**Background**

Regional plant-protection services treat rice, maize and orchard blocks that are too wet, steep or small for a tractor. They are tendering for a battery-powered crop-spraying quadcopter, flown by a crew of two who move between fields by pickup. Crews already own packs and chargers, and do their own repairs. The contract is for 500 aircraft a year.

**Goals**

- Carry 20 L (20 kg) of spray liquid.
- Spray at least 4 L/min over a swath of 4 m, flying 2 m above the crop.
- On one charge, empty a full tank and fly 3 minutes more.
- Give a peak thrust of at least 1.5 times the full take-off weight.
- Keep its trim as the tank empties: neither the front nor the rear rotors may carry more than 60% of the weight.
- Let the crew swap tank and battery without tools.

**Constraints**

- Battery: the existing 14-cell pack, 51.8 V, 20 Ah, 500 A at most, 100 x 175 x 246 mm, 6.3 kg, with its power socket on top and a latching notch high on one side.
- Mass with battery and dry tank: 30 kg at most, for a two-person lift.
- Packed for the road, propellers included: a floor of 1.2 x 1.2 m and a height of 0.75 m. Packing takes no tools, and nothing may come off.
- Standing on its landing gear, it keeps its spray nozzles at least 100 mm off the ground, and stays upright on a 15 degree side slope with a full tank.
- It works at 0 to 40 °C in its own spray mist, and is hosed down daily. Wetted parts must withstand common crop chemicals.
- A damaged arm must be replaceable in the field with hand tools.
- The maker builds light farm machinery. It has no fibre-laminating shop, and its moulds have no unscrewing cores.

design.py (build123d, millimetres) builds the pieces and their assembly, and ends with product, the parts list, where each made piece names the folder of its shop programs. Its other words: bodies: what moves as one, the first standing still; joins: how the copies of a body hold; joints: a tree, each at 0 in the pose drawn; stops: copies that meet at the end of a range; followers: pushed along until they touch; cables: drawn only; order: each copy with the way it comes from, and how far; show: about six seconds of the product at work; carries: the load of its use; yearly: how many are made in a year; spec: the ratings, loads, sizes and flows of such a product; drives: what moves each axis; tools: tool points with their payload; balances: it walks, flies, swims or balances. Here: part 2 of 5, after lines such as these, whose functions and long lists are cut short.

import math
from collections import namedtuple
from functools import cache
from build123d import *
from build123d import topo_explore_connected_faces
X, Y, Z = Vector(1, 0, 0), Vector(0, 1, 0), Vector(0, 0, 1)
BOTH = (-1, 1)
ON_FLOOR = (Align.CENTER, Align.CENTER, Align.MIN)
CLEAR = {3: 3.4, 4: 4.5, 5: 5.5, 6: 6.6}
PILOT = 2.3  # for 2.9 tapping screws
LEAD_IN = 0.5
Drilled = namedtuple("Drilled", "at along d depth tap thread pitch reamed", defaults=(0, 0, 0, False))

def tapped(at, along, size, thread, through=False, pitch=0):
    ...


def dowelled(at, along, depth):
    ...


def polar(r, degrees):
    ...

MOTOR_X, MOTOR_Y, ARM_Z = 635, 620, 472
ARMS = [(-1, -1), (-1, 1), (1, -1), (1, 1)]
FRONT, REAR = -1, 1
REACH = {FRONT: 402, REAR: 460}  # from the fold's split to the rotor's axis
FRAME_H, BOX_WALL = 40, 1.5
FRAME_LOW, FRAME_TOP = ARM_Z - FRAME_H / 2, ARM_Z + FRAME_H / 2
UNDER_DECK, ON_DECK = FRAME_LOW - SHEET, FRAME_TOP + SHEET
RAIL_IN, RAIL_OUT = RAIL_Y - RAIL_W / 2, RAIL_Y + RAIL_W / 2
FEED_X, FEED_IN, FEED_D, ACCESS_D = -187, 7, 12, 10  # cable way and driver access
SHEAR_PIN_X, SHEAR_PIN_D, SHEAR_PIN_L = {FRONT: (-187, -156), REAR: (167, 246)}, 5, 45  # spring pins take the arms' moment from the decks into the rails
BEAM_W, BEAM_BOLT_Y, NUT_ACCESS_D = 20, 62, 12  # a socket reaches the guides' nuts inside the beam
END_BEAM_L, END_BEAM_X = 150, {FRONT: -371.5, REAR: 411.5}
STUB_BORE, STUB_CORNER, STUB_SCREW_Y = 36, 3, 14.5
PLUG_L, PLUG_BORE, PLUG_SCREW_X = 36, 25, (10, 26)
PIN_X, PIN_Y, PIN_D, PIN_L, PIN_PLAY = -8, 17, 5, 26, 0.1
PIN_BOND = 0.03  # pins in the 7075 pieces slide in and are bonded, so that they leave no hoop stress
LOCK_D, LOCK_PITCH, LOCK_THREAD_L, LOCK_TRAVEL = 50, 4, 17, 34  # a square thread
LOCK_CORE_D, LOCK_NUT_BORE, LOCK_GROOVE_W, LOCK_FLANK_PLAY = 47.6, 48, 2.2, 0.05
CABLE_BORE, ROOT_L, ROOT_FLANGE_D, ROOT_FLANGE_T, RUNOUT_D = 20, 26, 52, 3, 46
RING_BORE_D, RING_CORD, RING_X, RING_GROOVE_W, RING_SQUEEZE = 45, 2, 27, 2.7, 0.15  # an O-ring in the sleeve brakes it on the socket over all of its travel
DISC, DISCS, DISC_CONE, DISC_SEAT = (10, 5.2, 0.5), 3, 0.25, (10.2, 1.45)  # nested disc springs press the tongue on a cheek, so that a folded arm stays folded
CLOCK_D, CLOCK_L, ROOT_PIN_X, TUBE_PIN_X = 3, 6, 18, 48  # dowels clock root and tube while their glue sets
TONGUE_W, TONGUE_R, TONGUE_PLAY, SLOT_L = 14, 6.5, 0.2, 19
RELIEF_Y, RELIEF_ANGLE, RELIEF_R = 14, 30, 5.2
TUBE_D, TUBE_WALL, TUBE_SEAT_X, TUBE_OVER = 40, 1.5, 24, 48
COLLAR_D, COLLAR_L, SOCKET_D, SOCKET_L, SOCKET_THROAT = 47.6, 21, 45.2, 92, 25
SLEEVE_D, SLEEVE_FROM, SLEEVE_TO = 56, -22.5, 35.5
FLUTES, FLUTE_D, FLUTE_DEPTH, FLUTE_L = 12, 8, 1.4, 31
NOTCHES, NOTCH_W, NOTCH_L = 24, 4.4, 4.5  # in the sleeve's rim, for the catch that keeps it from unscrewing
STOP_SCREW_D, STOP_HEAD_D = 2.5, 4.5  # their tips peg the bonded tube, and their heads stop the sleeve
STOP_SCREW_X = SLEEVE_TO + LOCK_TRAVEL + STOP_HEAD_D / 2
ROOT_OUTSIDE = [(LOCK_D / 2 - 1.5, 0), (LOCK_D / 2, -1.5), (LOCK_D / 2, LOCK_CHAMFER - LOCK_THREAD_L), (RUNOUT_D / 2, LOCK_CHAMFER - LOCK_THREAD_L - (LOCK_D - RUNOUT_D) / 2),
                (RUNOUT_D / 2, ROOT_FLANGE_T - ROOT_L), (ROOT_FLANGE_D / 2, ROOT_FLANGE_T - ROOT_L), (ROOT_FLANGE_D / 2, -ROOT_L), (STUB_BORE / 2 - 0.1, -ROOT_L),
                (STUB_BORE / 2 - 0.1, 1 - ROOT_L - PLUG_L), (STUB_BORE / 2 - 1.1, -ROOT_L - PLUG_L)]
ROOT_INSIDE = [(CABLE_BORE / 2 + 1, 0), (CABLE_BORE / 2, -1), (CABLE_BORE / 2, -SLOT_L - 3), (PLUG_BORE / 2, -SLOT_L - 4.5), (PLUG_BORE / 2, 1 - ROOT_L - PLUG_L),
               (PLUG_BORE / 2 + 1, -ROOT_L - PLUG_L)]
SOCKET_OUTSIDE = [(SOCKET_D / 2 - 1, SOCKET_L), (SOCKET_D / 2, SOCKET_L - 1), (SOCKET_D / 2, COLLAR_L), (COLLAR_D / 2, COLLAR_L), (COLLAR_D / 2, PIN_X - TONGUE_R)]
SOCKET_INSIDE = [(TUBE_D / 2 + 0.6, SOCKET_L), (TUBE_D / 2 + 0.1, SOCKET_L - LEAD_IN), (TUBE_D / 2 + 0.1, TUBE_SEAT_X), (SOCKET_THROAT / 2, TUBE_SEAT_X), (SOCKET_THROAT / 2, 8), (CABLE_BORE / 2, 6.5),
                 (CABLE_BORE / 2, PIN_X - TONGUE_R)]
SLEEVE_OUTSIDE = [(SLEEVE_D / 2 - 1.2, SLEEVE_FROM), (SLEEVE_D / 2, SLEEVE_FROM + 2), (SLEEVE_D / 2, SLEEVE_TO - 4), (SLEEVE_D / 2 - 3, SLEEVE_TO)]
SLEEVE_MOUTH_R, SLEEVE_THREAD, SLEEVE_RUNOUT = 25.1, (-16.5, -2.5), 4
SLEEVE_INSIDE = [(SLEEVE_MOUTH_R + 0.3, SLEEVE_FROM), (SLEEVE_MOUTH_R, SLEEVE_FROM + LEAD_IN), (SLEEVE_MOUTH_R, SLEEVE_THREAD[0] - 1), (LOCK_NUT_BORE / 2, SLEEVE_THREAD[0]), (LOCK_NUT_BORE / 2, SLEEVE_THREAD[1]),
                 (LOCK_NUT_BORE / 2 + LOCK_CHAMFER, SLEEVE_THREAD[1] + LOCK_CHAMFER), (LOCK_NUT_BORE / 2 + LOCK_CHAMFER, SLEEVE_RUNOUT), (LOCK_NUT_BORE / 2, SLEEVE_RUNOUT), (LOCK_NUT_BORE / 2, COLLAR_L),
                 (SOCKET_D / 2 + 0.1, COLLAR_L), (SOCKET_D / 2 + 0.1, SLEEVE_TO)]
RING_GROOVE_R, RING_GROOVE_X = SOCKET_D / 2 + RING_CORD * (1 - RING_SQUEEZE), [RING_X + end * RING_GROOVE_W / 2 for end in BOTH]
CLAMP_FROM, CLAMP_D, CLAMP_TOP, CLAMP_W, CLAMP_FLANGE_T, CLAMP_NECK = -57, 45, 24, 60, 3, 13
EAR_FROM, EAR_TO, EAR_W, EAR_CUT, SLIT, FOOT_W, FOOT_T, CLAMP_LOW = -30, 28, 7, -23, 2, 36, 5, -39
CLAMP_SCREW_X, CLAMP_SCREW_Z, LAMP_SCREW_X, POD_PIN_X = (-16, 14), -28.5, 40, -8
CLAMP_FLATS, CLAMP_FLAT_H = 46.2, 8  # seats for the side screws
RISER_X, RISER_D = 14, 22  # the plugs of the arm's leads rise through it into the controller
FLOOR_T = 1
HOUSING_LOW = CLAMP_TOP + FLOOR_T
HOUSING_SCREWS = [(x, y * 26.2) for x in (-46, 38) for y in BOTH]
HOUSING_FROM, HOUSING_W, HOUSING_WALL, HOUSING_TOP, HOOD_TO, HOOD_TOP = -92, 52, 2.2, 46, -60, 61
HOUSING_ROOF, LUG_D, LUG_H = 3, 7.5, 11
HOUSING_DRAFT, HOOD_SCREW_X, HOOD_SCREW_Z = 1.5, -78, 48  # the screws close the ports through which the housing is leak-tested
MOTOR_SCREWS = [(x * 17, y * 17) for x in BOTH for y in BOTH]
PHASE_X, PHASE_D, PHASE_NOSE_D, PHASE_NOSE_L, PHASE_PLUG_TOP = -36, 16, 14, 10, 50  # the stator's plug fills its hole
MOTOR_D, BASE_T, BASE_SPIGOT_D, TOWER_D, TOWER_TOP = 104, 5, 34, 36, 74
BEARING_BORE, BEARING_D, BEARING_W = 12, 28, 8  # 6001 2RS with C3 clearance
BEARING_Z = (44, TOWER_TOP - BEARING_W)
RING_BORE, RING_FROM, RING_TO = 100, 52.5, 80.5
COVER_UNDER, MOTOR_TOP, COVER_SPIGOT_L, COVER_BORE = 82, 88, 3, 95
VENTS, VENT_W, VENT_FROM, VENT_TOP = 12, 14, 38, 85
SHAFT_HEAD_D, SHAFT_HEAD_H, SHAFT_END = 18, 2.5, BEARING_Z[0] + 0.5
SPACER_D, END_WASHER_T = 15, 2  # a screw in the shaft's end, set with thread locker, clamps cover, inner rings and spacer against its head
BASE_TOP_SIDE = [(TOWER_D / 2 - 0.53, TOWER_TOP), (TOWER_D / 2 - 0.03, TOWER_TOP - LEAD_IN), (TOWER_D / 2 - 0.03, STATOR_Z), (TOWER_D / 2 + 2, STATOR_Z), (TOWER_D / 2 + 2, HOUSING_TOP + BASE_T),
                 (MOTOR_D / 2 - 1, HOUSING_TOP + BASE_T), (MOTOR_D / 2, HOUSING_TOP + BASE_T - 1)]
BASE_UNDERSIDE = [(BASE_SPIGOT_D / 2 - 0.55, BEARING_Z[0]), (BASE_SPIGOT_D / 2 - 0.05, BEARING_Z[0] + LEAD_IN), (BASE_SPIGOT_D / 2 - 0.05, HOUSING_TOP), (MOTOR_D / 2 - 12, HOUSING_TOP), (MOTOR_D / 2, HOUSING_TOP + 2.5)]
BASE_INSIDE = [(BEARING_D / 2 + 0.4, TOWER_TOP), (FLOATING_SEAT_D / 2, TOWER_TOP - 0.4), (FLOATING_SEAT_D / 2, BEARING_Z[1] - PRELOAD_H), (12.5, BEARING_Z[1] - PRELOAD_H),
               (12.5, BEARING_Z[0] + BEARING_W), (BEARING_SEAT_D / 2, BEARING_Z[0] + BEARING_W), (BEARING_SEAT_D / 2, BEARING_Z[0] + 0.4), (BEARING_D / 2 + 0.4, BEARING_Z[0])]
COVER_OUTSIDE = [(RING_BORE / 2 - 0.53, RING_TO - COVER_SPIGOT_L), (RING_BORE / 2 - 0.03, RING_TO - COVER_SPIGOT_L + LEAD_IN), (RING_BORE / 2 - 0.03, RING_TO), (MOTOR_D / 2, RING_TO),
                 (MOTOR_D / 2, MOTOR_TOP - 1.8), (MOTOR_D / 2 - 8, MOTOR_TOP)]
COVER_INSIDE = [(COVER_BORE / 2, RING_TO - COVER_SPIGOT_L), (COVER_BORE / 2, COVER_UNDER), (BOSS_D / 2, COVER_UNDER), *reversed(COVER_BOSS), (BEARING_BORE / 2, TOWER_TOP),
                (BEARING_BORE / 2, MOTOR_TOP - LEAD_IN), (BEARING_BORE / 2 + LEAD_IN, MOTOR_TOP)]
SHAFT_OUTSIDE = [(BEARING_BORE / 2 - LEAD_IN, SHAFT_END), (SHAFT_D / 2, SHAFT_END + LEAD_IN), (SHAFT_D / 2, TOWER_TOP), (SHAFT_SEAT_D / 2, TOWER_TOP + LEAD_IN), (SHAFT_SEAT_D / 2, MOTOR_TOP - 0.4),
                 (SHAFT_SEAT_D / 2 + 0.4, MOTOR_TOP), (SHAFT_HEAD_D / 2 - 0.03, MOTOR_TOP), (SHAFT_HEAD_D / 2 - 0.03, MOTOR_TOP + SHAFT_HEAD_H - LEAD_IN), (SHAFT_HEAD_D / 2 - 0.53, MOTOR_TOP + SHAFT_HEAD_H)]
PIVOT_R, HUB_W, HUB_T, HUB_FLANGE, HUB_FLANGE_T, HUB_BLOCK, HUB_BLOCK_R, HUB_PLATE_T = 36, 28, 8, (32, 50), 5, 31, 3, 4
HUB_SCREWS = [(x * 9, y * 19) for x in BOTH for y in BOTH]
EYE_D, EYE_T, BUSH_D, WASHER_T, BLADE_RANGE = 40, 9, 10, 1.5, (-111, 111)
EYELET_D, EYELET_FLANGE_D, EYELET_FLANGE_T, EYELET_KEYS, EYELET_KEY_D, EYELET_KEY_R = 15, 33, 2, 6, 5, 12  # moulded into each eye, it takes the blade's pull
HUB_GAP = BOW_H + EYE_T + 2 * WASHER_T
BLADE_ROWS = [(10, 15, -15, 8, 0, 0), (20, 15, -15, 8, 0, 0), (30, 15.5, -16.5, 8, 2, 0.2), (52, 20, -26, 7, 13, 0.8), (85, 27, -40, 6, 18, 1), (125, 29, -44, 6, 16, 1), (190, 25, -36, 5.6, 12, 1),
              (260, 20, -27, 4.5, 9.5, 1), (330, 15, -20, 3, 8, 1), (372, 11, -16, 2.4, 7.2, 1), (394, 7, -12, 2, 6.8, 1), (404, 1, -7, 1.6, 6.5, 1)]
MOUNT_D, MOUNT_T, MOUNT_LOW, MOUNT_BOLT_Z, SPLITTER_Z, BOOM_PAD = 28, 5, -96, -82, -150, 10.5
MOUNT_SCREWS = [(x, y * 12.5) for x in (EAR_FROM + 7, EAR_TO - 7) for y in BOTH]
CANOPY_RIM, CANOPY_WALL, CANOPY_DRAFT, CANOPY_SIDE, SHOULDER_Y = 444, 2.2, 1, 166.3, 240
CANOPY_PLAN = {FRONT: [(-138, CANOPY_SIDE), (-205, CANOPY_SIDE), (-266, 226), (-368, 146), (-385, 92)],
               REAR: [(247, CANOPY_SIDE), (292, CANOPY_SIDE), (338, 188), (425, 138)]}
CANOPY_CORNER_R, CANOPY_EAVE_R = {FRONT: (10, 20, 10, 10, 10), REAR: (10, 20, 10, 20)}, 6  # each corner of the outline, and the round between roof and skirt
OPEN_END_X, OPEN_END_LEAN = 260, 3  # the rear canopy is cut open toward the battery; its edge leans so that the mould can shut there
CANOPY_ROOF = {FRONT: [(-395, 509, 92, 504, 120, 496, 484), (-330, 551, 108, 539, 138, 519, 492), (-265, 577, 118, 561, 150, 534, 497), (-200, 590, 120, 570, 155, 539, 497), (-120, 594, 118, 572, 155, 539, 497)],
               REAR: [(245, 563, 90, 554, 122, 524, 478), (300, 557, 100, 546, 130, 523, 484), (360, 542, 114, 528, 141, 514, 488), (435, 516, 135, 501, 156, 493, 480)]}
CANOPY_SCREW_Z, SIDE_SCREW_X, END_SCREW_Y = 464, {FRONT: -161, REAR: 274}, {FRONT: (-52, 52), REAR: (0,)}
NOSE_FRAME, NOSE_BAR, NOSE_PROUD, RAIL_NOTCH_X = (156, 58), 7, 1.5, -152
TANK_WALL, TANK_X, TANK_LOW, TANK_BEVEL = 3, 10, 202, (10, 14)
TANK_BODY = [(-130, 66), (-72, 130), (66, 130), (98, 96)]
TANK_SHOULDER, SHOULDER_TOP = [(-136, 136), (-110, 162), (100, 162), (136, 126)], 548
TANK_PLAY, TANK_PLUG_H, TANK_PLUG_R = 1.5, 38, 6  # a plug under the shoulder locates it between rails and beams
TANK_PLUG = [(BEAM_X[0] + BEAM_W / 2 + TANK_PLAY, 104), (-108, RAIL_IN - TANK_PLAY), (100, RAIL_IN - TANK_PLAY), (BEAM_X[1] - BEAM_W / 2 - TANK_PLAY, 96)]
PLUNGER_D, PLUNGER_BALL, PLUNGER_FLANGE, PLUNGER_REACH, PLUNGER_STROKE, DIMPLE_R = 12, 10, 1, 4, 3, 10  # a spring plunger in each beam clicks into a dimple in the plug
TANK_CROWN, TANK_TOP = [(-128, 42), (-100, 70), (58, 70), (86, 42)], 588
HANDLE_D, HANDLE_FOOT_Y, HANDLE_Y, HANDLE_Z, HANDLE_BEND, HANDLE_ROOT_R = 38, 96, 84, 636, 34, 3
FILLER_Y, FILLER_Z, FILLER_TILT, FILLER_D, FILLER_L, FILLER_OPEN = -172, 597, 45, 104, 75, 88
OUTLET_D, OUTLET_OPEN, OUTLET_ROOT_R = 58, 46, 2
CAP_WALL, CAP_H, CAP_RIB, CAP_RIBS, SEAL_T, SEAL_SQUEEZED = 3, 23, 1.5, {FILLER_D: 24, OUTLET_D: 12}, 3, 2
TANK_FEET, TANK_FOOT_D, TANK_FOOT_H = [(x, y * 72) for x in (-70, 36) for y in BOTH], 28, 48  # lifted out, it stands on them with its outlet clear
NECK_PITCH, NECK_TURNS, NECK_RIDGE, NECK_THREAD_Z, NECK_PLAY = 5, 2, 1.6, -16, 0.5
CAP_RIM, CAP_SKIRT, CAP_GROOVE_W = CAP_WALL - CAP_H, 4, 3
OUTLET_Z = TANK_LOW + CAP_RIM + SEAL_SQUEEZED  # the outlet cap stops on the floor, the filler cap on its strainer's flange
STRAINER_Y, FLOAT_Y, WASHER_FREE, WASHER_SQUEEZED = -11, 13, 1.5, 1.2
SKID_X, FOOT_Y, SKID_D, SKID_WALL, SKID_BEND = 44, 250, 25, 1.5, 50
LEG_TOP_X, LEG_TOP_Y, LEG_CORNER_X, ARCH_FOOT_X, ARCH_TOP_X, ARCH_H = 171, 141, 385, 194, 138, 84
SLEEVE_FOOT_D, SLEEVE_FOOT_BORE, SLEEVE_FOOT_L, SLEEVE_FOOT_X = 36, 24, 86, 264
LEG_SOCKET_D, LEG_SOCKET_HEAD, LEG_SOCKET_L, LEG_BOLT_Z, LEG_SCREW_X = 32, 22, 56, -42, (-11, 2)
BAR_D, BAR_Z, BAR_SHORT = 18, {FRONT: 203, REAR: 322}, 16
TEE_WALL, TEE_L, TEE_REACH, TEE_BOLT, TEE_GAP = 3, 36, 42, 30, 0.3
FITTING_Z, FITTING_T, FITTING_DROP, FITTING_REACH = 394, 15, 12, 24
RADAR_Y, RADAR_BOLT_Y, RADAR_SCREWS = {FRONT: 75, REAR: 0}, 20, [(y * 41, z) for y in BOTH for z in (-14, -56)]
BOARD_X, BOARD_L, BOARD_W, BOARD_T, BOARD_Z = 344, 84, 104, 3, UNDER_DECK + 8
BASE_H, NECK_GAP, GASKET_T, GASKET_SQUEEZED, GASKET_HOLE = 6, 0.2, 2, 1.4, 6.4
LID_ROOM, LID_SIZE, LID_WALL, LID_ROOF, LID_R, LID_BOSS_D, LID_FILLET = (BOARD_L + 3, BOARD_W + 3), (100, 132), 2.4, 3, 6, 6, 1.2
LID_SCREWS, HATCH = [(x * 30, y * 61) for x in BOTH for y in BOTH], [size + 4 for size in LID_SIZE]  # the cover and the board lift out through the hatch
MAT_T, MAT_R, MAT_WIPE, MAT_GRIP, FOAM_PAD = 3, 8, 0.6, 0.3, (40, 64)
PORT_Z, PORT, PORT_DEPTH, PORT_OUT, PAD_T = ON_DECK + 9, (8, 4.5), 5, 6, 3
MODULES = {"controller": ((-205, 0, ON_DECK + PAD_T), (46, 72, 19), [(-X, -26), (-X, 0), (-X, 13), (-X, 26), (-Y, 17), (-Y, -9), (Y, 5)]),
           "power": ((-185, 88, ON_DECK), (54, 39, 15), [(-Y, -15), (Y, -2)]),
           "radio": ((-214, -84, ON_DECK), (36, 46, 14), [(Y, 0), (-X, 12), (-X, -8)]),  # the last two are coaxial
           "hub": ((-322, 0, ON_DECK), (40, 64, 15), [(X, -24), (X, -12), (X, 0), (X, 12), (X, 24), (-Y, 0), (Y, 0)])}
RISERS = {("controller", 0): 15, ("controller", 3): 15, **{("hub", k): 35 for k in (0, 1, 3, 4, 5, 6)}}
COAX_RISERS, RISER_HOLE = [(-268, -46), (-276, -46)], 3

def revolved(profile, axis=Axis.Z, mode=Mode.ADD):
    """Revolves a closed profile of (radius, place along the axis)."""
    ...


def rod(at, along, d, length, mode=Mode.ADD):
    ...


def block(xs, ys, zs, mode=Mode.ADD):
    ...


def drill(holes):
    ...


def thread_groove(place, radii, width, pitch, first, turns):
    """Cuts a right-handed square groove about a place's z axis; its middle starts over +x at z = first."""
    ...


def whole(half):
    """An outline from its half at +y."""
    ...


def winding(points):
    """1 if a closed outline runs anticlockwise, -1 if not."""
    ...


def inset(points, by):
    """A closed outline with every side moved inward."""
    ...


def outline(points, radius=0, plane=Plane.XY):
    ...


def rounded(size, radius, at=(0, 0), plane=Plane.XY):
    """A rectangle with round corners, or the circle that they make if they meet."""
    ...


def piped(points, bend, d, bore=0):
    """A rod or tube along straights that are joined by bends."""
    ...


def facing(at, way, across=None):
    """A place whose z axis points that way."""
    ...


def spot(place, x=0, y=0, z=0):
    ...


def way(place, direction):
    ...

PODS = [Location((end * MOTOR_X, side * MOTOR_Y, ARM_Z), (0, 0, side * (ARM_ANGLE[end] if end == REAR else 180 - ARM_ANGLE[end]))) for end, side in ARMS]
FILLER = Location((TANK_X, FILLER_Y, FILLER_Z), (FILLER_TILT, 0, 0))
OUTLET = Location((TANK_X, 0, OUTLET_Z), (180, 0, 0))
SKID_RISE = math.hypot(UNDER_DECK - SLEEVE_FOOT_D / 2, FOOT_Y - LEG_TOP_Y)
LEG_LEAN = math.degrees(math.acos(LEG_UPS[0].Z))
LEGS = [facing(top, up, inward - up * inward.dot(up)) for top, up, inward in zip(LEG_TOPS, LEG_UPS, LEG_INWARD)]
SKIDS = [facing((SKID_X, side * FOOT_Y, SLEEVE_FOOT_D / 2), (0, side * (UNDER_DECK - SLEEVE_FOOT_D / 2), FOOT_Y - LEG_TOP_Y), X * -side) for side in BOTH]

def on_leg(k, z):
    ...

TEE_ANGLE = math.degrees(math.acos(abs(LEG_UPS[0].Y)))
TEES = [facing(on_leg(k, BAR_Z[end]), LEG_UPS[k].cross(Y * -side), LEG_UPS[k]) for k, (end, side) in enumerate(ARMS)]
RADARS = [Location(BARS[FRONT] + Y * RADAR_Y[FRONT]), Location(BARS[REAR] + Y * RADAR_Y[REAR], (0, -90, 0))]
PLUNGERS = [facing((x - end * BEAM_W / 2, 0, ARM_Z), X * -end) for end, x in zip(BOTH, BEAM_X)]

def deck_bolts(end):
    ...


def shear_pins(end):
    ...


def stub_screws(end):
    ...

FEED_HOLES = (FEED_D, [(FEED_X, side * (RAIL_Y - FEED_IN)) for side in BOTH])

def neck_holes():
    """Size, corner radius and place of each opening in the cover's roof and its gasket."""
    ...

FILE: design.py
def make_cover_gasket():
    with BuildPart() as part:
        with BuildSketch():
            RectangleRounded(*LID_SIZE, LID_R)
            RectangleRounded(*LID_ROOM, 2, mode=Mode.SUBTRACT)
            with Locations(*LID_SCREWS):
                Circle(GASKET_HOLE / 2, mode=Mode.SUBTRACT)
        extrude(amount=GASKET_T)
    return part.part


def make_socket_gasket():
    with BuildPart() as part:
        with BuildSketch():
            RectangleRounded(BOARD_L, BOARD_W, 2)
            add([rounded(*hole) for hole in neck_holes()], mode=Mode.SUBTRACT)
        extrude(amount=GASKET_T)
    return part.part


# ---------------------------------------------------------------- canopies

def roof_section(row, wall):
    x, crown, crest_y, crest_z, foot_y, foot_z, edge_z = row
    top = (0, 2 * crown - crest_z)  # where the crown's two end tangents meet
    _, crest, foot, edge, low = inset([top, (crest_y, crest_z), (foot_y, foot_z), (SHOULDER_Y, edge_z), (SHOULDER_Y, CANOPY_RIM - 20), (0, CANOPY_RIM - 20)], wall)[:5]
    left = [(-y, z) for y, z in (crest, foot, edge, low)]
    with BuildSketch(Plane.YZ.offset(x)) as sketch:
        with BuildLine():
            ThreePointArc(left[0], (0, crown - wall), crest)
            Polyline(crest, foot, edge, low, *reversed(left))
        make_face()
        for corner, radius in ((crest, 12 - wall), (left[0], 12 - wall), (foot, 20 + wall), (left[1], 20 + wall)):
            fillet(sketch.vertices().sort_by_distance((*corner, 0))[0], radius)
    return sketch.sketch


def canopy_outline(end, wall=0):
    """The rim, moved inward by wall. Its second corner is hollow."""
    corners, radii = inset(whole(CANOPY_PLAN[end]), wall), [r + (wall if k == 1 else -wall) for k, r in enumerate(CANOPY_CORNER_R[end])]
    with BuildSketch(Plane.XY.offset(CANOPY_RIM)) as rim:
        Polygon(*corners[::winding(corners)], align=None)
        for corner, radius in zip(corners, radii + radii[::-1]):
            fillet(rim.vertices().sort_by_distance((*corner, 0))[0], radius)
    return rim.sketch


@cache
def canopy_body(end, wall=0):
    """The canopy as a solid; with wall, the room inside it."""
    rows = CANOPY_ROOF[end]
    slopes = [(rows[min(k + 1, len(rows) - 1)][1] - rows[max(k - 1, 0)][1]) / (rows[min(k + 1, len(rows) - 1)][0] - rows[max(k - 1, 0)][0]) for k in range(len(rows))]
    with BuildPart() as part:
        extrude(canopy_outline(end, wall), 170, taper=CANOPY_DRAFT)
        loft([roof_section(row, wall * math.hypot(1, slope)) for row, slope in zip(rows, slopes)], mode=Mode.INTERSECT)
        skirt, roof = ([face for face in part.faces() if (face.bounding_box().min.Z > CANOPY_RIM + 1) == high] for high in (False, True))
        roof_edges = {edge for face in roof for edge in face.edges()}
        fillet([edge for face in skirt for edge in face.edges() if edge in roof_edges], CANOPY_EAVE_R - wall)
        if end == REAR:
            split(bisect_by=Plane((OPEN_END_X, 0, CANOPY_RIM), z_dir=Vector(1, 0, -math.tan(math.radians(OPEN_END_LEAN)))).offset(-wall))
    return part.part


@cache
def canopy_notches(end):
    """Where the stubs, and at the front the rails, pass through the skirt."""
    half, low, top = FRAME_H / 2 + 1, CANOPY_RIM - ARM_Z - 1, FRAME_H / 2 + 1
    with BuildPart() as part:
        for pod, arm in zip(PODS, ARMS):
            if arm[0] == end:
                plane = Plane(spot(pod, -555), x_dir=way(pod, Y), z_dir=way(pod, X))
                extrude(outline([(-half - 2.6, low), (half + 2.6, low), (half, top), (-half, top)], 0, plane), 45)
        if end == FRONT:
            extrude(outline([(RAIL_NOTCH_X - 2.6, CANOPY_RIM - 1), (-120, CANOPY_RIM - 1), (-120, ON_DECK + 0.5), (RAIL_NOTCH_X, ON_DECK + 0.5)], 0, Plane.XZ), 180, both=True)
    return part.part


def canopy_screws(end):
    """Where each screw's head bears, and the way it faces."""
    lean = (CANOPY_SCREW_Z - 3 - CANOPY_RIM) * math.tan(math.radians(CANOPY_DRAFT))
    return [*((Vector(SIDE_SCREW_X[end], side * (CANOPY_SIDE - lean), CANOPY_SCREW_Z), Y * side) for side in BOTH),
            *((Vector(CANOPY_PLAN[end][-1][0] - end * lean, y, CANOPY_SCREW_Z), X * end) for y in END_SCREW_Y[end])]


def canopy_holes(end):
    return [Drilled(at + out * 0.2, -out, CLEAR[3], 5) for at, out in canopy_screws(end)]


@cache
def canopy_pads(end):
    """Seats inside the skirt, which bear on the rails and the end beam."""
    with BuildPart() as part:
        for at, out in canopy_screws(end):
            seat = RAIL_OUT if out.Y else abs(END_BEAM_X[end]) + BEAM_W / 2
            face = at + out * (seat - at.dot(out))
            plane = Plane((face.X, face.Y, CANOPY_RIM), x_dir=Z.cross(out), z_dir=out)
            extrude(outline([(-4, 0), (4, 0), (5, 52), (-5, 52)], 0, plane), 2)
    return part.part


@cache
def nose_frame():
    nose = CANOPY_PLAN[FRONT][-1][0]
    half, high = NOSE_FRAME[0] / 2, NOSE_FRAME[1]
    bar = whole([(0, half - NOSE_BAR), (high - NOSE_BAR, half - NOSE_BAR - 3)]) + whole([(0, half), (high, half - 3)])[::-1]
    with BuildPart() as part:
        up = Z + X * math.tan(math.radians(CANOPY_DRAFT))
        extrude(outline(bar, 0, Plane((nose + 1, 0, CANOPY_RIM), x_dir=up, z_dir=up.cross(Y))), NOSE_PROUD + 1, dir=-X)
    return part.part


def canopy(end, drilled=True):
    with BuildPart() as part:
        add(canopy_body(end))
        add(canopy_body(end, CANOPY_WALL), mode=Mode.SUBTRACT)
        add(canopy_notches(end), mode=Mode.SUBTRACT)
        add(canopy_pads(end))
        if end == FRONT:
            add(nose_frame())
        if drilled:
            drill(canopy_holes(end))
    return part.part


def mat_outline():
    """It is larger than the canopy's inside, which wipes it as it goes on."""
    lean = (ON_DECK - CANOPY_RIM) * math.tan(math.radians(CANOPY_DRAFT))
    return inset(whole(CANOPY_PLAN[FRONT]), CANOPY_WALL + lean - MAT_WIPE)


def mat_holes():
    """Diameter and place of each hole that closes round a screw's head, a bush or a lead."""
    risers = [spot(Pos(*MODULES[name][0]) * port_places(name)[k], z=PORT_OUT + straight) for (name, k), straight in RISERS.items()]
    heads = [*((CAP_HEAD[4], at) for at in deck_bolts(FRONT) + stub_screws(FRONT)), *((FEED_D + 2.4, at) for at in FEED_HOLES[1]), *((SHEAR_PIN_D, at) for at in shear_pins(FRONT))]
    return [*((d - MAT_GRIP, at) for d, at in heads), *((RISER_HOLE, at) for at in [*((p.X, p.Y) for p in risers), *COAX_RISERS])]


def mat_windows():
    """Size, corner radius and place of each module's opening."""
    return [(FOAM_PAD if name == "controller" else size[:2], 2, centre[:2]) for name, (centre, size, _) in MODULES.items()]


def make_deck_mat():
    """Self-adhesive sponge: it closes the upper deck's windows and the gap to the canopy, so that no mist reaches the electronics"""
    with BuildPart() as part:
        with BuildSketch():
            add(outline(mat_outline(), MAT_R))
            add([rounded(*opening) for opening in mat_windows()], mode=Mode.SUBTRACT)
            for d, at in mat_holes():
                with Locations(at):
                    Circle(d / 2, mode=Mode.SUBTRACT)
        extrude(amount=MAT_T)
    return part.part


def make_front_canopy():
    return canopy(FRONT)


def make_rear_canopy():
    return canopy(REAR)


# ---------------------------------------------------------------- tank

@cache
def tank_body(wall=0):
    """The tank's outside; with wall, the room inside it."""
    def level(half, z, by=0, radius=36):
        return outline(inset(whole(half), by + wall), radius - by - wall, Plane.XY.offset(z))

    def rim(z):
        return part.edges().filter_by_position(Axis.Z, z - 0.01, z + 0.01)

    def under_cap(at):
        """Where the handle and the filler's neck rise from the shoulder."""
        return at.Z > SHOULDER_TOP - 8 and abs(at.X - TANK_X) < FILLER_D / 2 and (at - FILLER.position).dot(way(FILLER, Z)) < CAP_RIM

    bevel, rise = TANK_BEVEL
    crown = [(TANK_CROWN[0][0] + 0.5 * wall, TANK_CROWN[0][1] + 0.5 * wall), *TANK_CROWN[1:]]  # the front face is steep, so its wall lies further in
    low, knee, under, eave, top = TANK_LOW + wall, TANK_LOW + rise + 0.3 * wall, FRAME_TOP + wall, SHOULDER_TOP - 0.5 * wall, TANK_TOP - wall
    with BuildPart() as part:
        loft([level(TANK_BODY, low, bevel - 0.48 * wall), level(TANK_BODY, knee)], ruled=True)
        extrude(level(TANK_BODY, knee), under - knee)
        extrude(level(TANK_SHOULDER, under), eave - under)
        loft([level(TANK_SHOULDER, eave), level(crown, top, -0.7 * wall)], ruled=True)
        for z, radius in ((low, 12), (knee, 20), (eave, 7), (top, 7)):
            fillet(rim(z), radius - wall)
        fillet(part.faces().filter_by_position(Axis.Z, under - 0.01, under + 0.01)[0].outer_wire().edges(), 7 - wall)
        with BuildPart() as plug:  # its round edge leads the tank in
            extrude(level(TANK_PLUG, FRAME_TOP - TANK_PLUG_H + wall), TANK_PLUG_H + 10)
            fillet(plug.edges().group_by(Axis.Z)[0], TANK_PLUG_R - wall)
        with Locations(*(plunger * Pos(0, 0, PLUNGER_REACH - DIMPLE_R) * Rot(90, 0, 0) for plunger in PLUNGERS)):
            Sphere(DIMPLE_R + wall, mode=Mode.SUBTRACT)
        add(piped([(TANK_X, -HANDLE_FOOT_Y, SHOULDER_TOP - 10), (TANK_X, -HANDLE_Y, HANDLE_Z), (TANK_X, HANDLE_Y, HANDLE_Z), (TANK_X, HANDLE_FOOT_Y, SHOULDER_TOP - 10)], HANDLE_BEND, HANDLE_D - 2 * wall))
        add(neck(FILLER_D, FILLER_L, wall).moved(FILLER))
        fillet([edge for edge in part.edges() if under_cap(edge @ 0.5) and is_crease(edge, part.part)], HANDLE_ROOT_R + wall)
        add(neck(OUTLET_D, TANK_LOW - OUTLET_Z + wall, wall, OUTLET_ROOT_R).moved(OUTLET))
        if wall:  # an even wall is round behind each crease
            fillet([edge for edge in part.edges() if is_crease(edge, part.part)], wall)
    return part.part


def is_crease(edge, solid):
    at = edge @ 0.5
    first, *_, second = [Face(face).normal_at(at) for face in topo_explore_connected_faces(edge, solid)] * 2
    return first.dot(second) < 0.9 and solid.is_inside(at + (first - second).normalized() * 0.3)


def thread_ridge(radius):
    """Adds a neck's right-handed thread, which starts and ends on the mould's parting."""
    section = [(-0.4, 1.45), (NECK_RIDGE, 0.95), (NECK_RIDGE, -0.95), (-0.4, -1.45)]
    with BuildPart(mode=Mode.PRIVATE) as ridge:
        with BuildLine() as path:
            Helix(NECK_PITCH, NECK_PITCH * NECK_TURNS, radius)
        sweep(outline([(radius + out, z) for out, z in section], 0, Plane.XZ), path.line, is_frenet=True)
    add(ridge.part.moved(Location((0, 0, NECK_THREAD_Z), (0, 0, 90))))


def neck(d, length, wall, root=0):
    """With root, it blends by that radius into a flat wall."""
    with BuildPart() as part:
        rod((0, 0, -wall), -Z, d - 2 * wall, length - wall)
        if root:
            rod((0, 0, -length), -Z, d + 4 * root, TANK_WALL)
            fillet(part.edges().filter_by(GeomType.CIRCLE).group_by(Axis.Z)[1].sort_by(SortBy.RADIUS)[0], root + wall)
        if not wall:
            thread_ridge(d / 2)
    return part.part


TANK_OPENINGS = [Drilled(place.position, way(place, -Z), d, TANK_WALL + 1) for place, d in ((FILLER, FILLER_OPEN), (OUTLET, OUTLET_OPEN))]


def make_tank():
    with BuildPart() as part:
        add(tank_body())
        add(tank_body(TANK_WALL), mode=Mode.SUBTRACT)
        drill(TANK_OPENINGS)
    return part.part


def foot_body(wall=0):
    with BuildPart() as part:
        Cone(TANK_FOOT_D / 2 - wall, TANK_FOOT_D / 2 - 1.5 - wall, TANK_FOOT_H - wall, align=ON_FLOOR)
        fillet(part.edges().filter_by(GeomType.CIRCLE).group_by(Axis.Z)[-1], 4.5 - wall)
    return part.part


def make_tank_foot():
    """Its rim, at z = 0, is spin-welded to the tank."""
    with BuildPart() as part:
        add(foot_body())
        add(foot_body(TANK_WALL), mode=Mode.SUBTRACT)
    return part.part


CAP_HOLES = {FILLER_D: [Drilled((0, 0, CAP_WALL), -Z, 6.2, CAP_WALL + 1)],
             OUTLET_D: [Drilled((0, STRAINER_Y, CAP_WALL), -Z, 14.2, CAP_WALL + 1), Drilled((0, FLOAT_Y, CAP_WALL), -Z, 8.2, CAP_WALL + 1)]}


def cap_body(d):
    r = d / 2 + CAP_SKIRT
    with BuildPart() as part:
        with Locations((0, 0, CAP_RIM)):
            Cone(r, r - 0.4, CAP_H, align=ON_FLOOR)
            fillet(part.edges().filter_by(GeomType.CIRCLE).group_by(Axis.Z)[-1], 2.5)
            with PolarLocations(r - 0.4, CAP_RIBS[d]):
                Cone(CAP_RIB + 0.4, CAP_RIB, CAP_H - 3, align=ON_FLOOR)
    return part.part


def cap_blank(d):
    """As moulded. The seal bears on z = 0; the skirt hangs below."""
    with BuildPart() as part:
        add(cap_body(d))
        revolved([(0, CAP_RIM), (d / 2 + 0.1, CAP_RIM), (d / 2 - 0.25, 0), (0, 0)], mode=Mode.SUBTRACT)
    return part.part


def cap_inside(d):
    """The thread runs out over a chamfer at each end."""
    crest, root = d / 2 + NECK_PLAY, d / 2 + NECK_PLAY + NECK_RIDGE + 0.1
    return [(root + 0.1, CAP_RIM), (crest, CAP_RIM + NECK_RIDGE + 0.2), (crest, -SEAL_T - NECK_PITCH - root + crest), (root, -SEAL_T - NECK_PITCH), (root, -SEAL_T), (crest, -SEAL_T), (crest, 0)]


CAP_GROOVE_Z = NECK_THREAD_Z - SEAL_SQUEEZED - 1.25 * NECK_PITCH + 0.23  # the pulled flanks bear


# Such caps' threads are moulded on an unscrewing core; these are cut on the lathe
def screw_cap(d):
    with BuildPart() as part:
        add(cap_blank(d))
        revolved([(0, CAP_RIM), *cap_inside(d), (0, 0)], mode=Mode.SUBTRACT)
        thread_groove(Location(), (d / 2, d / 2 + NECK_PLAY + NECK_RIDGE), CAP_GROOVE_W, NECK_PITCH, CAP_GROOVE_Z, 3.9)
        drill(CAP_HOLES[d])
    return part.part


def make_filler_cap():
    return screw_cap(FILLER_D)


def make_outlet_cap():
    return screw_cap(OUTLET_D)


def ring(d, bore, height):
    with BuildPart() as part:
        Cylinder(d / 2, height, align=ON_FLOOR)
        Cylinder(bore / 2, height, align=ON_FLOOR, mode=Mode.SUBTRACT)
    return part.part


def make_filler_seal():
    return ring(FILLER_D + 2 * NECK_PLAY + 0.3, FILLER_OPEN + 6, SEAL_T)


def make_outlet_seal():
    return ring(OUTLET_D + 2 * NECK_PLAY + 0.3, OUTLET_OPEN + 3, SEAL_T)


# ---------------------------------------------------------------- landing gear

LEG_WAY = Vector(LEG_TOP_X - LEG_CORNER_X, SKID_RISE).normalized()
SKID_HALF = [Vector(ARCH_TOP_X, ARCH_H), Vector(ARCH_FOOT_X, 0), Vector(LEG_CORNER_X, 0), Vector(LEG_TOP_X, SKID_RISE) - LEG_WAY * LEG_SOCKET_HEAD]
SKID_PATH = [*(Vector(-p.X, p.Y) for p in reversed(SKID_HALF)), *SKID_HALF]


def skid_holes(side):
    home, holes = SKIDS[side > 0].inverse(), []
    for k in (k for k, arm in enumerate(ARMS) if arm[1] == side):
        for centre, along in ((spot(LEGS[k], z=LEG_BOLT_Z), way(LEGS[k], Y)), (TEES[k].position, way(TEES[k], Z))):
            holes.append(Drilled(spot(home, *(centre - along * (SKID_D / 2))), way(home, along), CLEAR[4], SKID_D + 1))
        holes.append(Drilled(spot(home, *on_leg(k, FITTING_Z)) + Z * (SKID_D / 2), -Z, PILOT, SKID_WALL + 1))
    return holes


def skid(side):
    with BuildPart() as part:
        add(piped(SKID_PATH, SKID_BEND, SKID_D, SKID_D - 2 * SKID_WALL))
        drill(skid_holes(side))
    return part.part


def make_left_skid():
    return skid(-1)


def make_right_skid():
    return skid(1)


def make_foot_sleeve():
    return ring(SLEEVE_FOOT_D, SLEEVE_FOOT_BORE, SLEEVE_FOOT_L)


LEG_FACE = Rot(0, -LEG_LEAN, 0)
LEG_SOCKET_INSIDE = [(SKID_D / 2 + 0.6, -LEG_SOCKET_L), (SKID_D / 2 + 0.1, LEAD_IN - LEG_SOCKET_L), (SKID_D / 2 + 0.1, -LEG_SOCKET_HEAD)]
LEG_SOCKET_OUTSIDE = [(LEG_SOCKET_D / 2 - 2, -LEG_SOCKET_L), (LEG_SOCKET_D / 2, 5 - LEG_SOCKET_L), (LEG_SOCKET_D / 2, 10)]
LEG_SOCKET_TAPS = [tapped(spot(LEG_FACE, x), way(LEG_FACE, -Z), 5, 10) for x in LEG_SCREW_X]
LEG_SOCKET_HOLES = [Drilled((0, LEG_SOCKET_D / 2, LEG_BOLT_Z), -Y, CLEAR[4], LEG_SOCKET_D + 1)]


def make_leg_socket():
    """z runs up the leg; the slanted face bears under the deck."""
    with BuildPart() as part:
        revolved([*LEG_SOCKET_OUTSIDE, (0, LEG_SOCKET_OUTSIDE[-1][1]), (0, -LEG_SOCKET_HEAD), *reversed(LEG_SOCKET_INSIDE)])
        split(bisect_by=Plane(LEG_FACE), keep=Keep.BOTTOM)
        drill(LEG_SOCKET_TAPS + LEG_SOCKET_HOLES)
    return part.part


def bar_half(end):
    return abs(TEES[0 if end == FRONT else 2].position.Y) - BAR_SHORT


def bar_holes(end):
    k, bracket = (0, RADARS[0]) if end == FRONT else (2, RADARS[1])
    across = [(side * (bar_half(end) + BAR_SHORT - TEE_BOLT), way(TEES[k], Z)) for side in BOTH] + [(RADAR_Y[end] + side * RADAR_BOLT_Y, way(bracket, Z)) for side in BOTH]
    return [Drilled(Y * y + along * (BAR_D / 2), -along, CLEAR[4], BAR_D + 1) for y, along in across]


def crossbar(end):
    with BuildPart() as part:
        with BuildSketch(Plane.XZ):
            Circle(BAR_D / 2)
            Circle(BAR_D / 2 - SKID_WALL, mode=Mode.SUBTRACT)
        extrude(amount=bar_half(end), both=True)
        drill(bar_holes(end))
    return part.part


def make_front_crossbar():
    return crossbar(FRONT)


def make_rear_crossbar():
    return crossbar(REAR)


def tee_branch(hand):
    return Vector(*polar(1, hand * TEE_ANGLE))


def tee_bolts(hand):
    """Centre and height of each bolt's pad."""
    return [(Vector(), SKID_D / 2 + TEE_WALL + 0.5), (tee_branch(hand) * TEE_BOLT, BAR_D / 2 + TEE_WALL + 0.5)]


def tee_body(hand):
    with BuildPart() as part:
        rod(X * (-TEE_L / 2), X, SKID_D + 2 * TEE_WALL, TEE_L)
        rod((0, 0, 0), tee_branch(hand), BAR_D + 2 * TEE_WALL, TEE_REACH)
        for at, high in tee_bolts(hand):
            with Locations(at):
                Cone(5.5, 5, high, align=ON_FLOOR)
        split(bisect_by=Plane.XY.offset(TEE_GAP))
    return part.part


def tee_half(hand):
    """The leg runs along x; the two halves stay apart, so that their bolts squeeze leg and bar."""
    with BuildPart() as part:
        add(tee_body(hand))
        rod(X * -TEE_L, X, SKID_D, 2 * TEE_L, Mode.SUBTRACT)
        rod((0, 0, 0), tee_branch(hand), BAR_D, 2 * TEE_REACH, Mode.SUBTRACT)
        drill([Drilled(at, Z, CLEAR[4], high + 1) for at, high in tee_bolts(hand)])
    return part.part


def make_tee_half():
    return tee_half(1)


def make_tee_mate():
    return tee_half(-1)


# ---------------------------------------------------------------- fold

ROOT_TAPS = [tapped((-ROOT_L - x, y * (STUB_BORE / 2), 0), Y * -y, 5, (STUB_BORE - PLUG_BORE) / 2 + 1.5, True) for x in PLUG_SCREW_X for y in BOTH]
ROOT_PIN_HOLES = [dowelled((-ROOT_L - ROOT_PIN_X, 0, z * STUB_BORE / 2), Z * -z, (STUB_BORE - PLUG_BORE) / 2 + 1) for z in BOTH]
ROOT_NOSE_R, ROOT_NOSE_Y = -PIN_X, PIN_Y - 0.2


def root_nose_waste():
    """The corner that the socket's face rolls round."""
    with BuildSketch() as sketch:
        with Locations((PIN_X, ROOT_NOSE_Y)):
            Rectangle(2 * ROOT_NOSE_R, 2 * ROOT_NOSE_R, align=Align.MIN)
            Circle(ROOT_NOSE_R, mode=Mode.SUBTRACT)
    return sketch.sketch


SLEEVE_GROOVE_R = SLEEVE_MOUTH_R - 0.02
ROOT_GROOVE_X = -LOCK_THREAD_L - LOCK_GROOVE_W / 2 - 0.4
SLEEVE_GROOVE_X = ROOT_GROOVE_X + LOCK_GROOVE_W - LOCK_PITCH - LOCK_FLANK_PLAY  # the pulled flanks bear

def make_hinge_root():
    with BuildPart() as part:
        revolved([*ROOT_OUTSIDE, *reversed(ROOT_INSIDE)], Axis.X)
        thread_groove(facing((0, 0, 0), X, Y), (LOCK_CORE_D / 2, LOCK_D / 2 + 0.5), LOCK_GROOVE_W, LOCK_PITCH, ROOT_GROOVE_X, 5)
        block((-SLOT_L, 1), (0, LOCK_D), (-TONGUE_W / 2, TONGUE_W / 2 + TONGUE_PLAY), Mode.SUBTRACT)
        extrude(root_nose_waste(), LOCK_D / 2, both=True, mode=Mode.SUBTRACT)
        rod((PIN_X, PIN_Y, -LOCK_D / 2), Z, PIN_D + PIN_BOND, LOCK_D, Mode.SUBTRACT)
        drill(ROOT_TAPS + ROOT_PIN_HOLES)
    return part.part


SOCKET_TAPS = [tapped((STOP_SCREW_X, y * SOCKET_D / 2, 0), Y * -y, STOP_SCREW_D, 4, True) for y in BOTH]
SOCKET_PIN_HOLES = [dowelled((TUBE_PIN_X, y * SOCKET_D / 2, 0), Y * -y, 4) for y in BOTH]


def relief_centre():
    """Of the round between the tongue and the relief's slope."""
    slope, pin = Vector(*polar(1, RELIEF_ANGLE)), Vector(PIN_X, PIN_Y)
    offset_line = Y * RELIEF_Y + Z.cross(slope) * RELIEF_R
    foot = (pin - offset_line).dot(slope)
    return offset_line + slope * (foot + math.sqrt((TONGUE_R + RELIEF_R) ** 2 - ((pin - offset_line).length ** 2 - foot ** 2)))


def socket_relief():
    """What is cut away round the tongue, and on the side that the arm folds to."""
    slope, pin, start, centre = Vector(*polar(1, RELIEF_ANGLE)), Vector(PIN_X, PIN_Y), Y * RELIEF_Y, relief_centre()
    neck_end, ramp = pin + (centre - pin).normalized() * TONGUE_R, centre - Z.cross(slope) * RELIEF_R
    far, under = start + slope * 40, pin - Y * TONGUE_R
    with BuildSketch() as sketch:
        with BuildLine():
            ThreePointArc(under, pin - X * TONGUE_R, neck_end)
            ThreePointArc(neck_end, centre - Y * RELIEF_R, ramp)
            Polyline(ramp, far, far + Y * 10, (PIN_X - 24, far.Y + 10), (PIN_X - 24, -2), (PIN_X, -2), under)
        make_face()
    return sketch.sketch


def make_hinge_socket():
    with BuildPart() as part:
        revolved([*SOCKET_OUTSIDE, *reversed(SOCKET_INSIDE)], Axis.X)
        block((2 * PIN_X, 0), (-LOCK_D, PIN_Y - TONGUE_R), (-LOCK_D, LOCK_D), Mode.SUBTRACT)
        for z in BOTH:
            block((2 * PIN_X, 0), (0, LOCK_D), (z * TONGUE_W / 2, z * LOCK_D), Mode.SUBTRACT)
        extrude(socket_relief(), LOCK_D / 2, both=True, mode=Mode.SUBTRACT)
        rod((PIN_X, PIN_Y, -LOCK_D / 2), Z, PIN_D + PIN_PLAY, LOCK_D, Mode.SUBTRACT)
        rod((PIN_X, PIN_Y, TONGUE_W / 2), -Z, *DISC_SEAT, Mode.SUBTRACT)
        drill(SOCKET_TAPS + SOCKET_PIN_HOLES)
    return part.part


FLUTE_R = (SLEEVE_D + FLUTE_D) / 2 - FLUTE_DEPTH


def make_lock_sleeve():
    with BuildPart() as part:
        revolved([*SLEEVE_OUTSIDE, *reversed(SLEEVE_INSIDE)], Axis.X)
        rod((RING_GROOVE_X[0], 0, 0), X, 2 * RING_GROOVE_R, RING_GROOVE_W, Mode.SUBTRACT)
        thread_groove(facing((0, 0, 0), X, Y), (LOCK_NUT_BORE / 2 - 0.5, SLEEVE_GROOVE_R), LOCK_GROOVE_W, LOCK_PITCH, SLEEVE_GROOVE_X, 5.25)
        with BuildSketch(Plane.YZ.offset(SLEEVE_TO)):
            with PolarLocations(FLUTE_R, FLUTES):
                Circle(FLUTE_D / 2)
        extrude(amount=-FLUTE_L, mode=Mode.SUBTRACT)
        with BuildSketch(Plane.YZ.offset(SLEEVE_FROM)):
            with PolarLocations(SLEEVE_D / 2, NOTCHES):
                Rectangle(8, NOTCH_W)
        extrude(amount=NOTCH_L, mode=Mode.SUBTRACT)
    return part.part


def tube_holes(end):
    sides = [(STOP_SCREW_X - REACH[end], STOP_SCREW_D + 0.3), (POD_PIN_X, CLEAR[3]), (LAMP_SCREW_X, CLEAR[3])]
    return [*(Drilled((x, y * TUBE_D / 2, 0), Y * -y, d, TUBE_WALL + 1.5) for x, d in sides for y in BOTH), Drilled((RISER_X, 0, TUBE_D / 2), -Z, RISER_D, 7),
            *(dowelled((TUBE_PIN_X - REACH[end], y * TUBE_D / 2, 0), Y * -y, TUBE_WALL + 1.5) for y in BOTH)]


def arm_tube(end):
    with BuildPart() as part:
        with BuildSketch(Plane.YZ.offset(TUBE_OVER)):
            Circle(TUBE_D / 2)
            Circle(TUBE_D / 2 - TUBE_WALL, mode=Mode.SUBTRACT)
        extrude(amount=TUBE_SEAT_X - REACH[end] - TUBE_OVER)
        drill(tube_holes(end))
    return part.part


def make_front_arm_tube():
    return arm_tube(FRONT)


def make_rear_arm_tube():
    return arm_tube(REAR)


# ---------------------------------------------------------------- pod and motor

def clamp_section():
    with BuildSketch() as sketch:
        Circle(CLAMP_D / 2)
        Rectangle(CLAMP_FLATS, CLAMP_FLAT_H)
        Polygon(*((y, z) for z, y in whole([(CLAMP_TOP, CLAMP_W / 2), (CLAMP_TOP - CLAMP_FLANGE_T, CLAMP_W / 2), (CLAMP_TOP - CLAMP_FLANGE_T, CLAMP_NECK), (0, CLAMP_NECK), (0, EAR_W),
                                            (CLAMP_LOW + FOOT_T, EAR_W), (CLAMP_LOW + FOOT_T, FOOT_W / 2), (CLAMP_LOW, FOOT_W / 2)])), align=None)
        Circle(TUBE_D / 2 + 0.05, mode=Mode.SUBTRACT)
    return sketch.sketch


CLAMP_HOLES = [*(Drilled((x, y, CLAMP_TOP), -Z, CLEAR[3], CLAMP_FLANGE_T + 1) for x, y in HOUSING_SCREWS), Drilled((RISER_X, 0, CLAMP_TOP), -Z, RISER_D, 10),
               *(Drilled((x, -EAR_W, CLAMP_SCREW_Z), Y, CLEAR[4], EAR_W - SLIT / 2 + 0.3) for x in CLAMP_SCREW_X),
               *(tapped((x, EAR_W, CLAMP_SCREW_Z), -Y, 4, EAR_W - SLIT / 2 + 1.5, True) for x in CLAMP_SCREW_X),
               *(tapped((POD_PIN_X, y * CLAMP_FLATS / 2, 0), Y * -y, 3, 4.5, True) for y in BOTH), *(Drilled((LAMP_SCREW_X, y * CLAMP_FLATS / 2, 0), Y * -y, CLEAR[3], 4) for y in BOTH),
               *(tapped((x, y, CLAMP_LOW), Z, 3, FOOT_T + 1, True) for x, y in MOUNT_SCREWS)]


def make_pod_clamp():
    with BuildPart() as part:
        with BuildSketch(Plane.YZ.offset(CLAMP_FROM)):
            add(clamp_section())
        extrude(amount=TUBE_OVER - CLAMP_FROM)
        for xs in ((CLAMP_FROM, EAR_FROM), (EAR_TO, TUBE_OVER)):
            block(xs, (-FOOT_W, FOOT_W), (CLAMP_LOW, EAR_CUT), Mode.SUBTRACT)
        block((CLAMP_FROM, TUBE_OVER), (-SLIT / 2, SLIT / 2), (CLAMP_LOW, 0), Mode.SUBTRACT)
        drill(CLAMP_HOLES)
    return part.part


HOUSING_TAPS = [tapped((x, y, HOUSING_LOW), Z, 3, 7) for x, y in HOUSING_SCREWS]
HOUSING_HOLES = [*(Drilled((x, y, HOUSING_TOP), -Z, CLEAR[4], HOUSING_ROOF + 1) for x, y in MOTOR_SCREWS), Drilled((PHASE_X, 0, HOUSING_TOP), -Z, PHASE_D, HOUSING_ROOF + 1)]
HOOD_SCREWS = [facing((HOOD_SCREW_X, y * (HOUSING_W / 2 - (HOOD_SCREW_Z - HOUSING_LOW) * math.tan(math.radians(HOUSING_DRAFT))), HOOD_SCREW_Z), (0, *polar(1, 90 - y * (90 - HOUSING_DRAFT))))
               for y in BOTH]
HOOD_TAPS = [tapped(screw.position, way(screw, -Z), 3, 3.5, True)._replace(depth=4) for screw in HOOD_SCREWS]


@cache
def housing_body(wall=0):
    """The controller's housing with its capacitor hood; with wall, the room inside."""
    roof, draft = HOUSING_ROOF * bool(wall), 2.2 if wall else HOUSING_DRAFT
    side = [(HOUSING_FROM - 5, HOUSING_LOW), (HOUSING_FROM - 5, HOOD_TOP - wall), (HOOD_TO - wall - 1, HOOD_TOP - wall), (HOOD_TO - wall, HOUSING_TOP - roof), (TUBE_OVER + 5, HOUSING_TOP - roof), (TUBE_OVER + 5, HOUSING_LOW)]
    with BuildPart() as part:
        extrude(housing_outline(wall).moved(Pos(0, 0, HOUSING_LOW)), HOOD_TOP - HOUSING_LOW + 1, taper=draft)
        extrude(outline(side, 0, Plane.XZ), HOUSING_W, both=True, mode=Mode.INTERSECT)
        fillet([edge for edge in part.edges() if edge.bounding_box().min.Z > HOUSING_LOW + 1], 1 if wall else 2)
    return part.part


def housing_room():
    """The screws' bosses stand in it as ribs, drafted from the roof."""
    with BuildPart() as part:
        add(housing_body(HOUSING_WALL))
        with Locations(*((x, y, HOUSING_LOW) for x, y in HOUSING_SCREWS)):
            Cone(LUG_D / 2 - 0.3, LUG_D / 2 + 0.5, HOUSING_TOP - HOUSING_LOW, align=ON_FLOOR, mode=Mode.SUBTRACT)
    return part.part


def housing_outline(wall=0):
    return rounded((TUBE_OVER - HOUSING_FROM - 2 * wall, HOUSING_W - 2 * wall), 6 - wall, ((TUBE_OVER + HOUSING_FROM) / 2, 0))


def make_controller_housing(machined=True):
    with BuildPart() as part:
        add(housing_body())
        with Locations(*((x, y, HOUSING_LOW) for x, y in HOUSING_SCREWS)):
            Cone(LUG_D / 2, LUG_D / 2 - 0.5, LUG_H, align=ON_FLOOR)
        with Locations(*((x, y, HOUSING_LOW + LUG_H) for x, y in HOUSING_SCREWS)):
            Cone(LUG_D / 2 - 0.5, 0.5, 3, align=ON_FLOOR)
        add(housing_room(), mode=Mode.SUBTRACT)
        if machined:
            rod((0, 0, HOUSING_TOP), -Z, BASE_SPIGOT_D, HOUSING_ROOF + 1, Mode.SUBTRACT)
            drill(HOUSING_TAPS + HOUSING_HOLES + HOOD_TAPS)
    return part.part


def make_housing_floor():
    """It carries the controller and closes the housing, on a bead of sealant."""
    with BuildPart() as part:
        with BuildSketch():
            add(housing_outline())
            with Locations(*HOUSING_SCREWS):
                Circle(LUG_D / 2)
                Circle(CLEAR[3] / 2, mode=Mode.SUBTRACT)
            with Locations((RISER_X, 0)):
                Circle(RISER_D / 2, mode=Mode.SUBTRACT)
        extrude(amount=FLOOR_T)
    return part.part


BASE_TAPS = [tapped((x, y, HOUSING_TOP), Z, 4, BASE_T + 1.5, True) for x, y in MOTOR_SCREWS]
BASE_AIR_HOLES = [Drilled((*polar(-PHASE_X, angle), HOUSING_TOP + BASE_T), -Z, 16, BASE_T + 1) for angle in (60, 90, 120, 240, 270, 300)]
BASE_HOLES = [*BASE_AIR_HOLES, Drilled((PHASE_X, 0, HOUSING_TOP + BASE_T), -Z, PHASE_D, BASE_T + 1)]


def make_motor_base():
    with BuildPart() as part:
        revolved([*BASE_TOP_SIDE, *reversed(BASE_UNDERSIDE), *reversed(BASE_INSIDE)])
        drill(BASE_TAPS + BASE_HOLES)
    return part.part


COVER_TAPS = [tapped((x, y, MOTOR_TOP), -Z, 4, MOTOR_TOP - COVER_UNDER + 1.5, True) for x, y in HUB_SCREWS]


def make_rotor_cover():
    """The ribs between its vents fan air through the stator."""
    with BuildPart() as part:
        revolved([*COVER_OUTSIDE, *reversed(COVER_INSIDE)])
        with BuildSketch(Plane.XY.offset(VENT_TOP)):
            with PolarLocations(VENT_FROM + 10, VENTS):
                SlotCenterToCenter(20, VENT_W)
        extrude(amount=RING_FROM - VENT_TOP, mode=Mode.SUBTRACT)
        drill(COVER_TAPS)
    return part.part


SHAFT_TAPS = [tapped((0, 0, SHAFT_END), Z, 5, 9)]


def make_motor_shaft():
    with BuildPart() as part:
        revolved([(0, SHAFT_END), *SHAFT_OUTSIDE, (0, MOTOR_TOP + SHAFT_HEAD_H)])
        drill(SHAFT_TAPS)
    return part.part


SPACER = (SPACER_D, BEARING_BORE + 0.2, BEARING_Z[1] - BEARING_Z[0] - BEARING_W)


def make_bearing_spacer():
    """Between the inner rings: the force that presses the shaft in passes through it, and not through the balls."""
    return ring(*SPACER)


# ---------------------------------------------------------------- propeller

def hub_levels():
    """Outline and height of the flange, the bar and the middle block."""
    with BuildSketch() as bar:
        SlotCenterToCenter(2 * PIVOT_R, HUB_W)
    with BuildSketch() as flange:
        SlotCenterToCenter(2 * PIVOT_R, HUB_W)
        RectangleRounded(*HUB_FLANGE, 6)
        fillet([v for v in flange.vertices() if abs(abs(v.X) - HUB_FLANGE[0] / 2) < 0.01 and abs(abs(v.Y) - HUB_W / 2) < 0.01], 4.5)
    return [(flange.sketch, HUB_FLANGE_T), (bar.sketch, HUB_T), (rounded((HUB_BLOCK, HUB_W), HUB_BLOCK_R), HUB_T + HUB_GAP - 0.1)]


HUB_BORE, HUB_RECESS = 14, SHAFT_HEAD_H + 0.5


def make_propeller_hub():
    with BuildPart() as part:
        for sketch, height in hub_levels():
            extrude(sketch, height)
        rod((0, 0, 0), Z, HUB_BORE, HUB_T + HUB_GAP, Mode.SUBTRACT)
        rod((0, 0, 0), Z, SHAFT_HEAD_D, HUB_RECESS, Mode.SUBTRACT)
        drill([Drilled((x, y, 0), Z, CLEAR[4], HUB_FLANGE_T + 1) for x, y in HUB_SCREWS])
        drill([tapped((x * PIVOT_R, 0, 0), Z, 6, HUB_T + 2, True) for x in BOTH])
    return part.part


def make_hub_plate():
    with BuildPart() as part:
        with BuildSketch():
            SlotCenterToCenter(2 * PIVOT_R, HUB_W)
            SlotOverall(HUB_BLOCK - 1, 8, mode=Mode.SUBTRACT)
            with Locations(*((x * PIVOT_R, 0) for x in BOTH)):
                Circle(3.1, mode=Mode.SUBTRACT)
        extrude(amount=HUB_PLATE_T)
    return part.part


BUSH = (BUSH_D, 6.2, HUB_GAP)


def make_blade_bush():
    return ring(*BUSH)


EYELET_BORE, EYELET_CORNER_R = BUSH_D + 0.2, 0.4
EYELET_OUTSIDE = [(EYELET_D / 2, EYE_T / 2), (EYELET_D / 2, EYELET_FLANGE_T / 2), (EYELET_FLANGE_D / 2, EYELET_FLANGE_T / 2)]
EYELET_HOLES = [Drilled((*polar(EYELET_KEY_R, 360 * (k + 0.5) / EYELET_KEYS), EYELET_FLANGE_T / 2), -Z, EYELET_KEY_D, EYELET_FLANGE_T + 1) for k in range(EYELET_KEYS)]


def make_blade_eyelet(bore=EYELET_BORE):
    """The blade's nylon flows through the holes in its flange."""
    with BuildPart() as part:
        revolved([(bore / 2, EYE_T / 2), *EYELET_OUTSIDE, *((r, -z) for r, z in reversed(EYELET_OUTSIDE)), (bore / 2, -EYE_T / 2)])
        fillet(part.edges().filter_by(GeomType.CIRCLE).group_by(Axis.Z)[-2].sort_by(SortBy.RADIUS)[0], EYELET_CORNER_R)
        drill(EYELET_HOLES)
    return part.part


# Share of the chord, and share of the thickness: the section's mass lies well forward, against flutter
CHORD_STATIONS = [(0, 0.34), (0.06, 0.72), (0.16, 0.97), (0.3, 1), (0.5, 0.76), (0.75, 0.34), (1, 0)]
EDGE_LAND, CAMBER = 0.8, 0.035


def blade_line(row, hand, face):
    """Points across one station on the upper face (1), the lower face (-1) or the mean line (0)."""
    x, lead, trail, thick, angle, foil = row
    points = []
    for share, full in CHORD_STATIONS:
        y = lead + (trail - lead) * share
        flat = 0.4 + 0.6 * math.sin(math.pi * share) ** 0.5 if 0 < share < 1 else 0.4
        depth = foil * (EDGE_LAND + (thick - EDGE_LAND) * full) + (1 - foil) * thick * flat
        points.append(Vector(x, hand * y, y * math.tan(math.radians(angle)) + foil * CAMBER * (lead - trail) * 4 * share * (1 - share) + face * depth / 2))
    return points


def blade_curve(points):
    return Edge.make_spline(points, parameters=[share for share, _ in CHORD_STATIONS])


def blade(hand):
    """It points along +x from its pivot, and leads with its +y edge if hand is 1."""
    sections = []
    for row in BLADE_ROWS:
        upper, lower = blade_line(row, hand, 1), blade_line(row, hand, -1)
        sections.append(Face(Wire([blade_curve(upper), Edge.make_line(upper[-1], lower[-1]), blade_curve(lower), Edge.make_line(lower[0], upper[0])])))
    with BuildPart() as part:
        loft(sections)
        revolved([(0, -EYE_T / 2), (EYE_D / 2 - 0.2, -EYE_T / 2), (EYE_D / 2, 0), (EYE_D / 2 - 0.2, EYE_T / 2), (0, EYE_T / 2)])
        add(make_blade_eyelet(0), mode=Mode.SUBTRACT)
    return part.part


def make_anticlockwise_blade():
    return blade(1)


def make_clockwise_blade():
    return blade(-1)


# ---------------------------------------------------------------- spray boom

MOUNT_HOLES = [Drilled((0, MOUNT_D / 2, MOUNT_BOLT_Z), -Y, CLEAR[3], MOUNT_D + 1)]
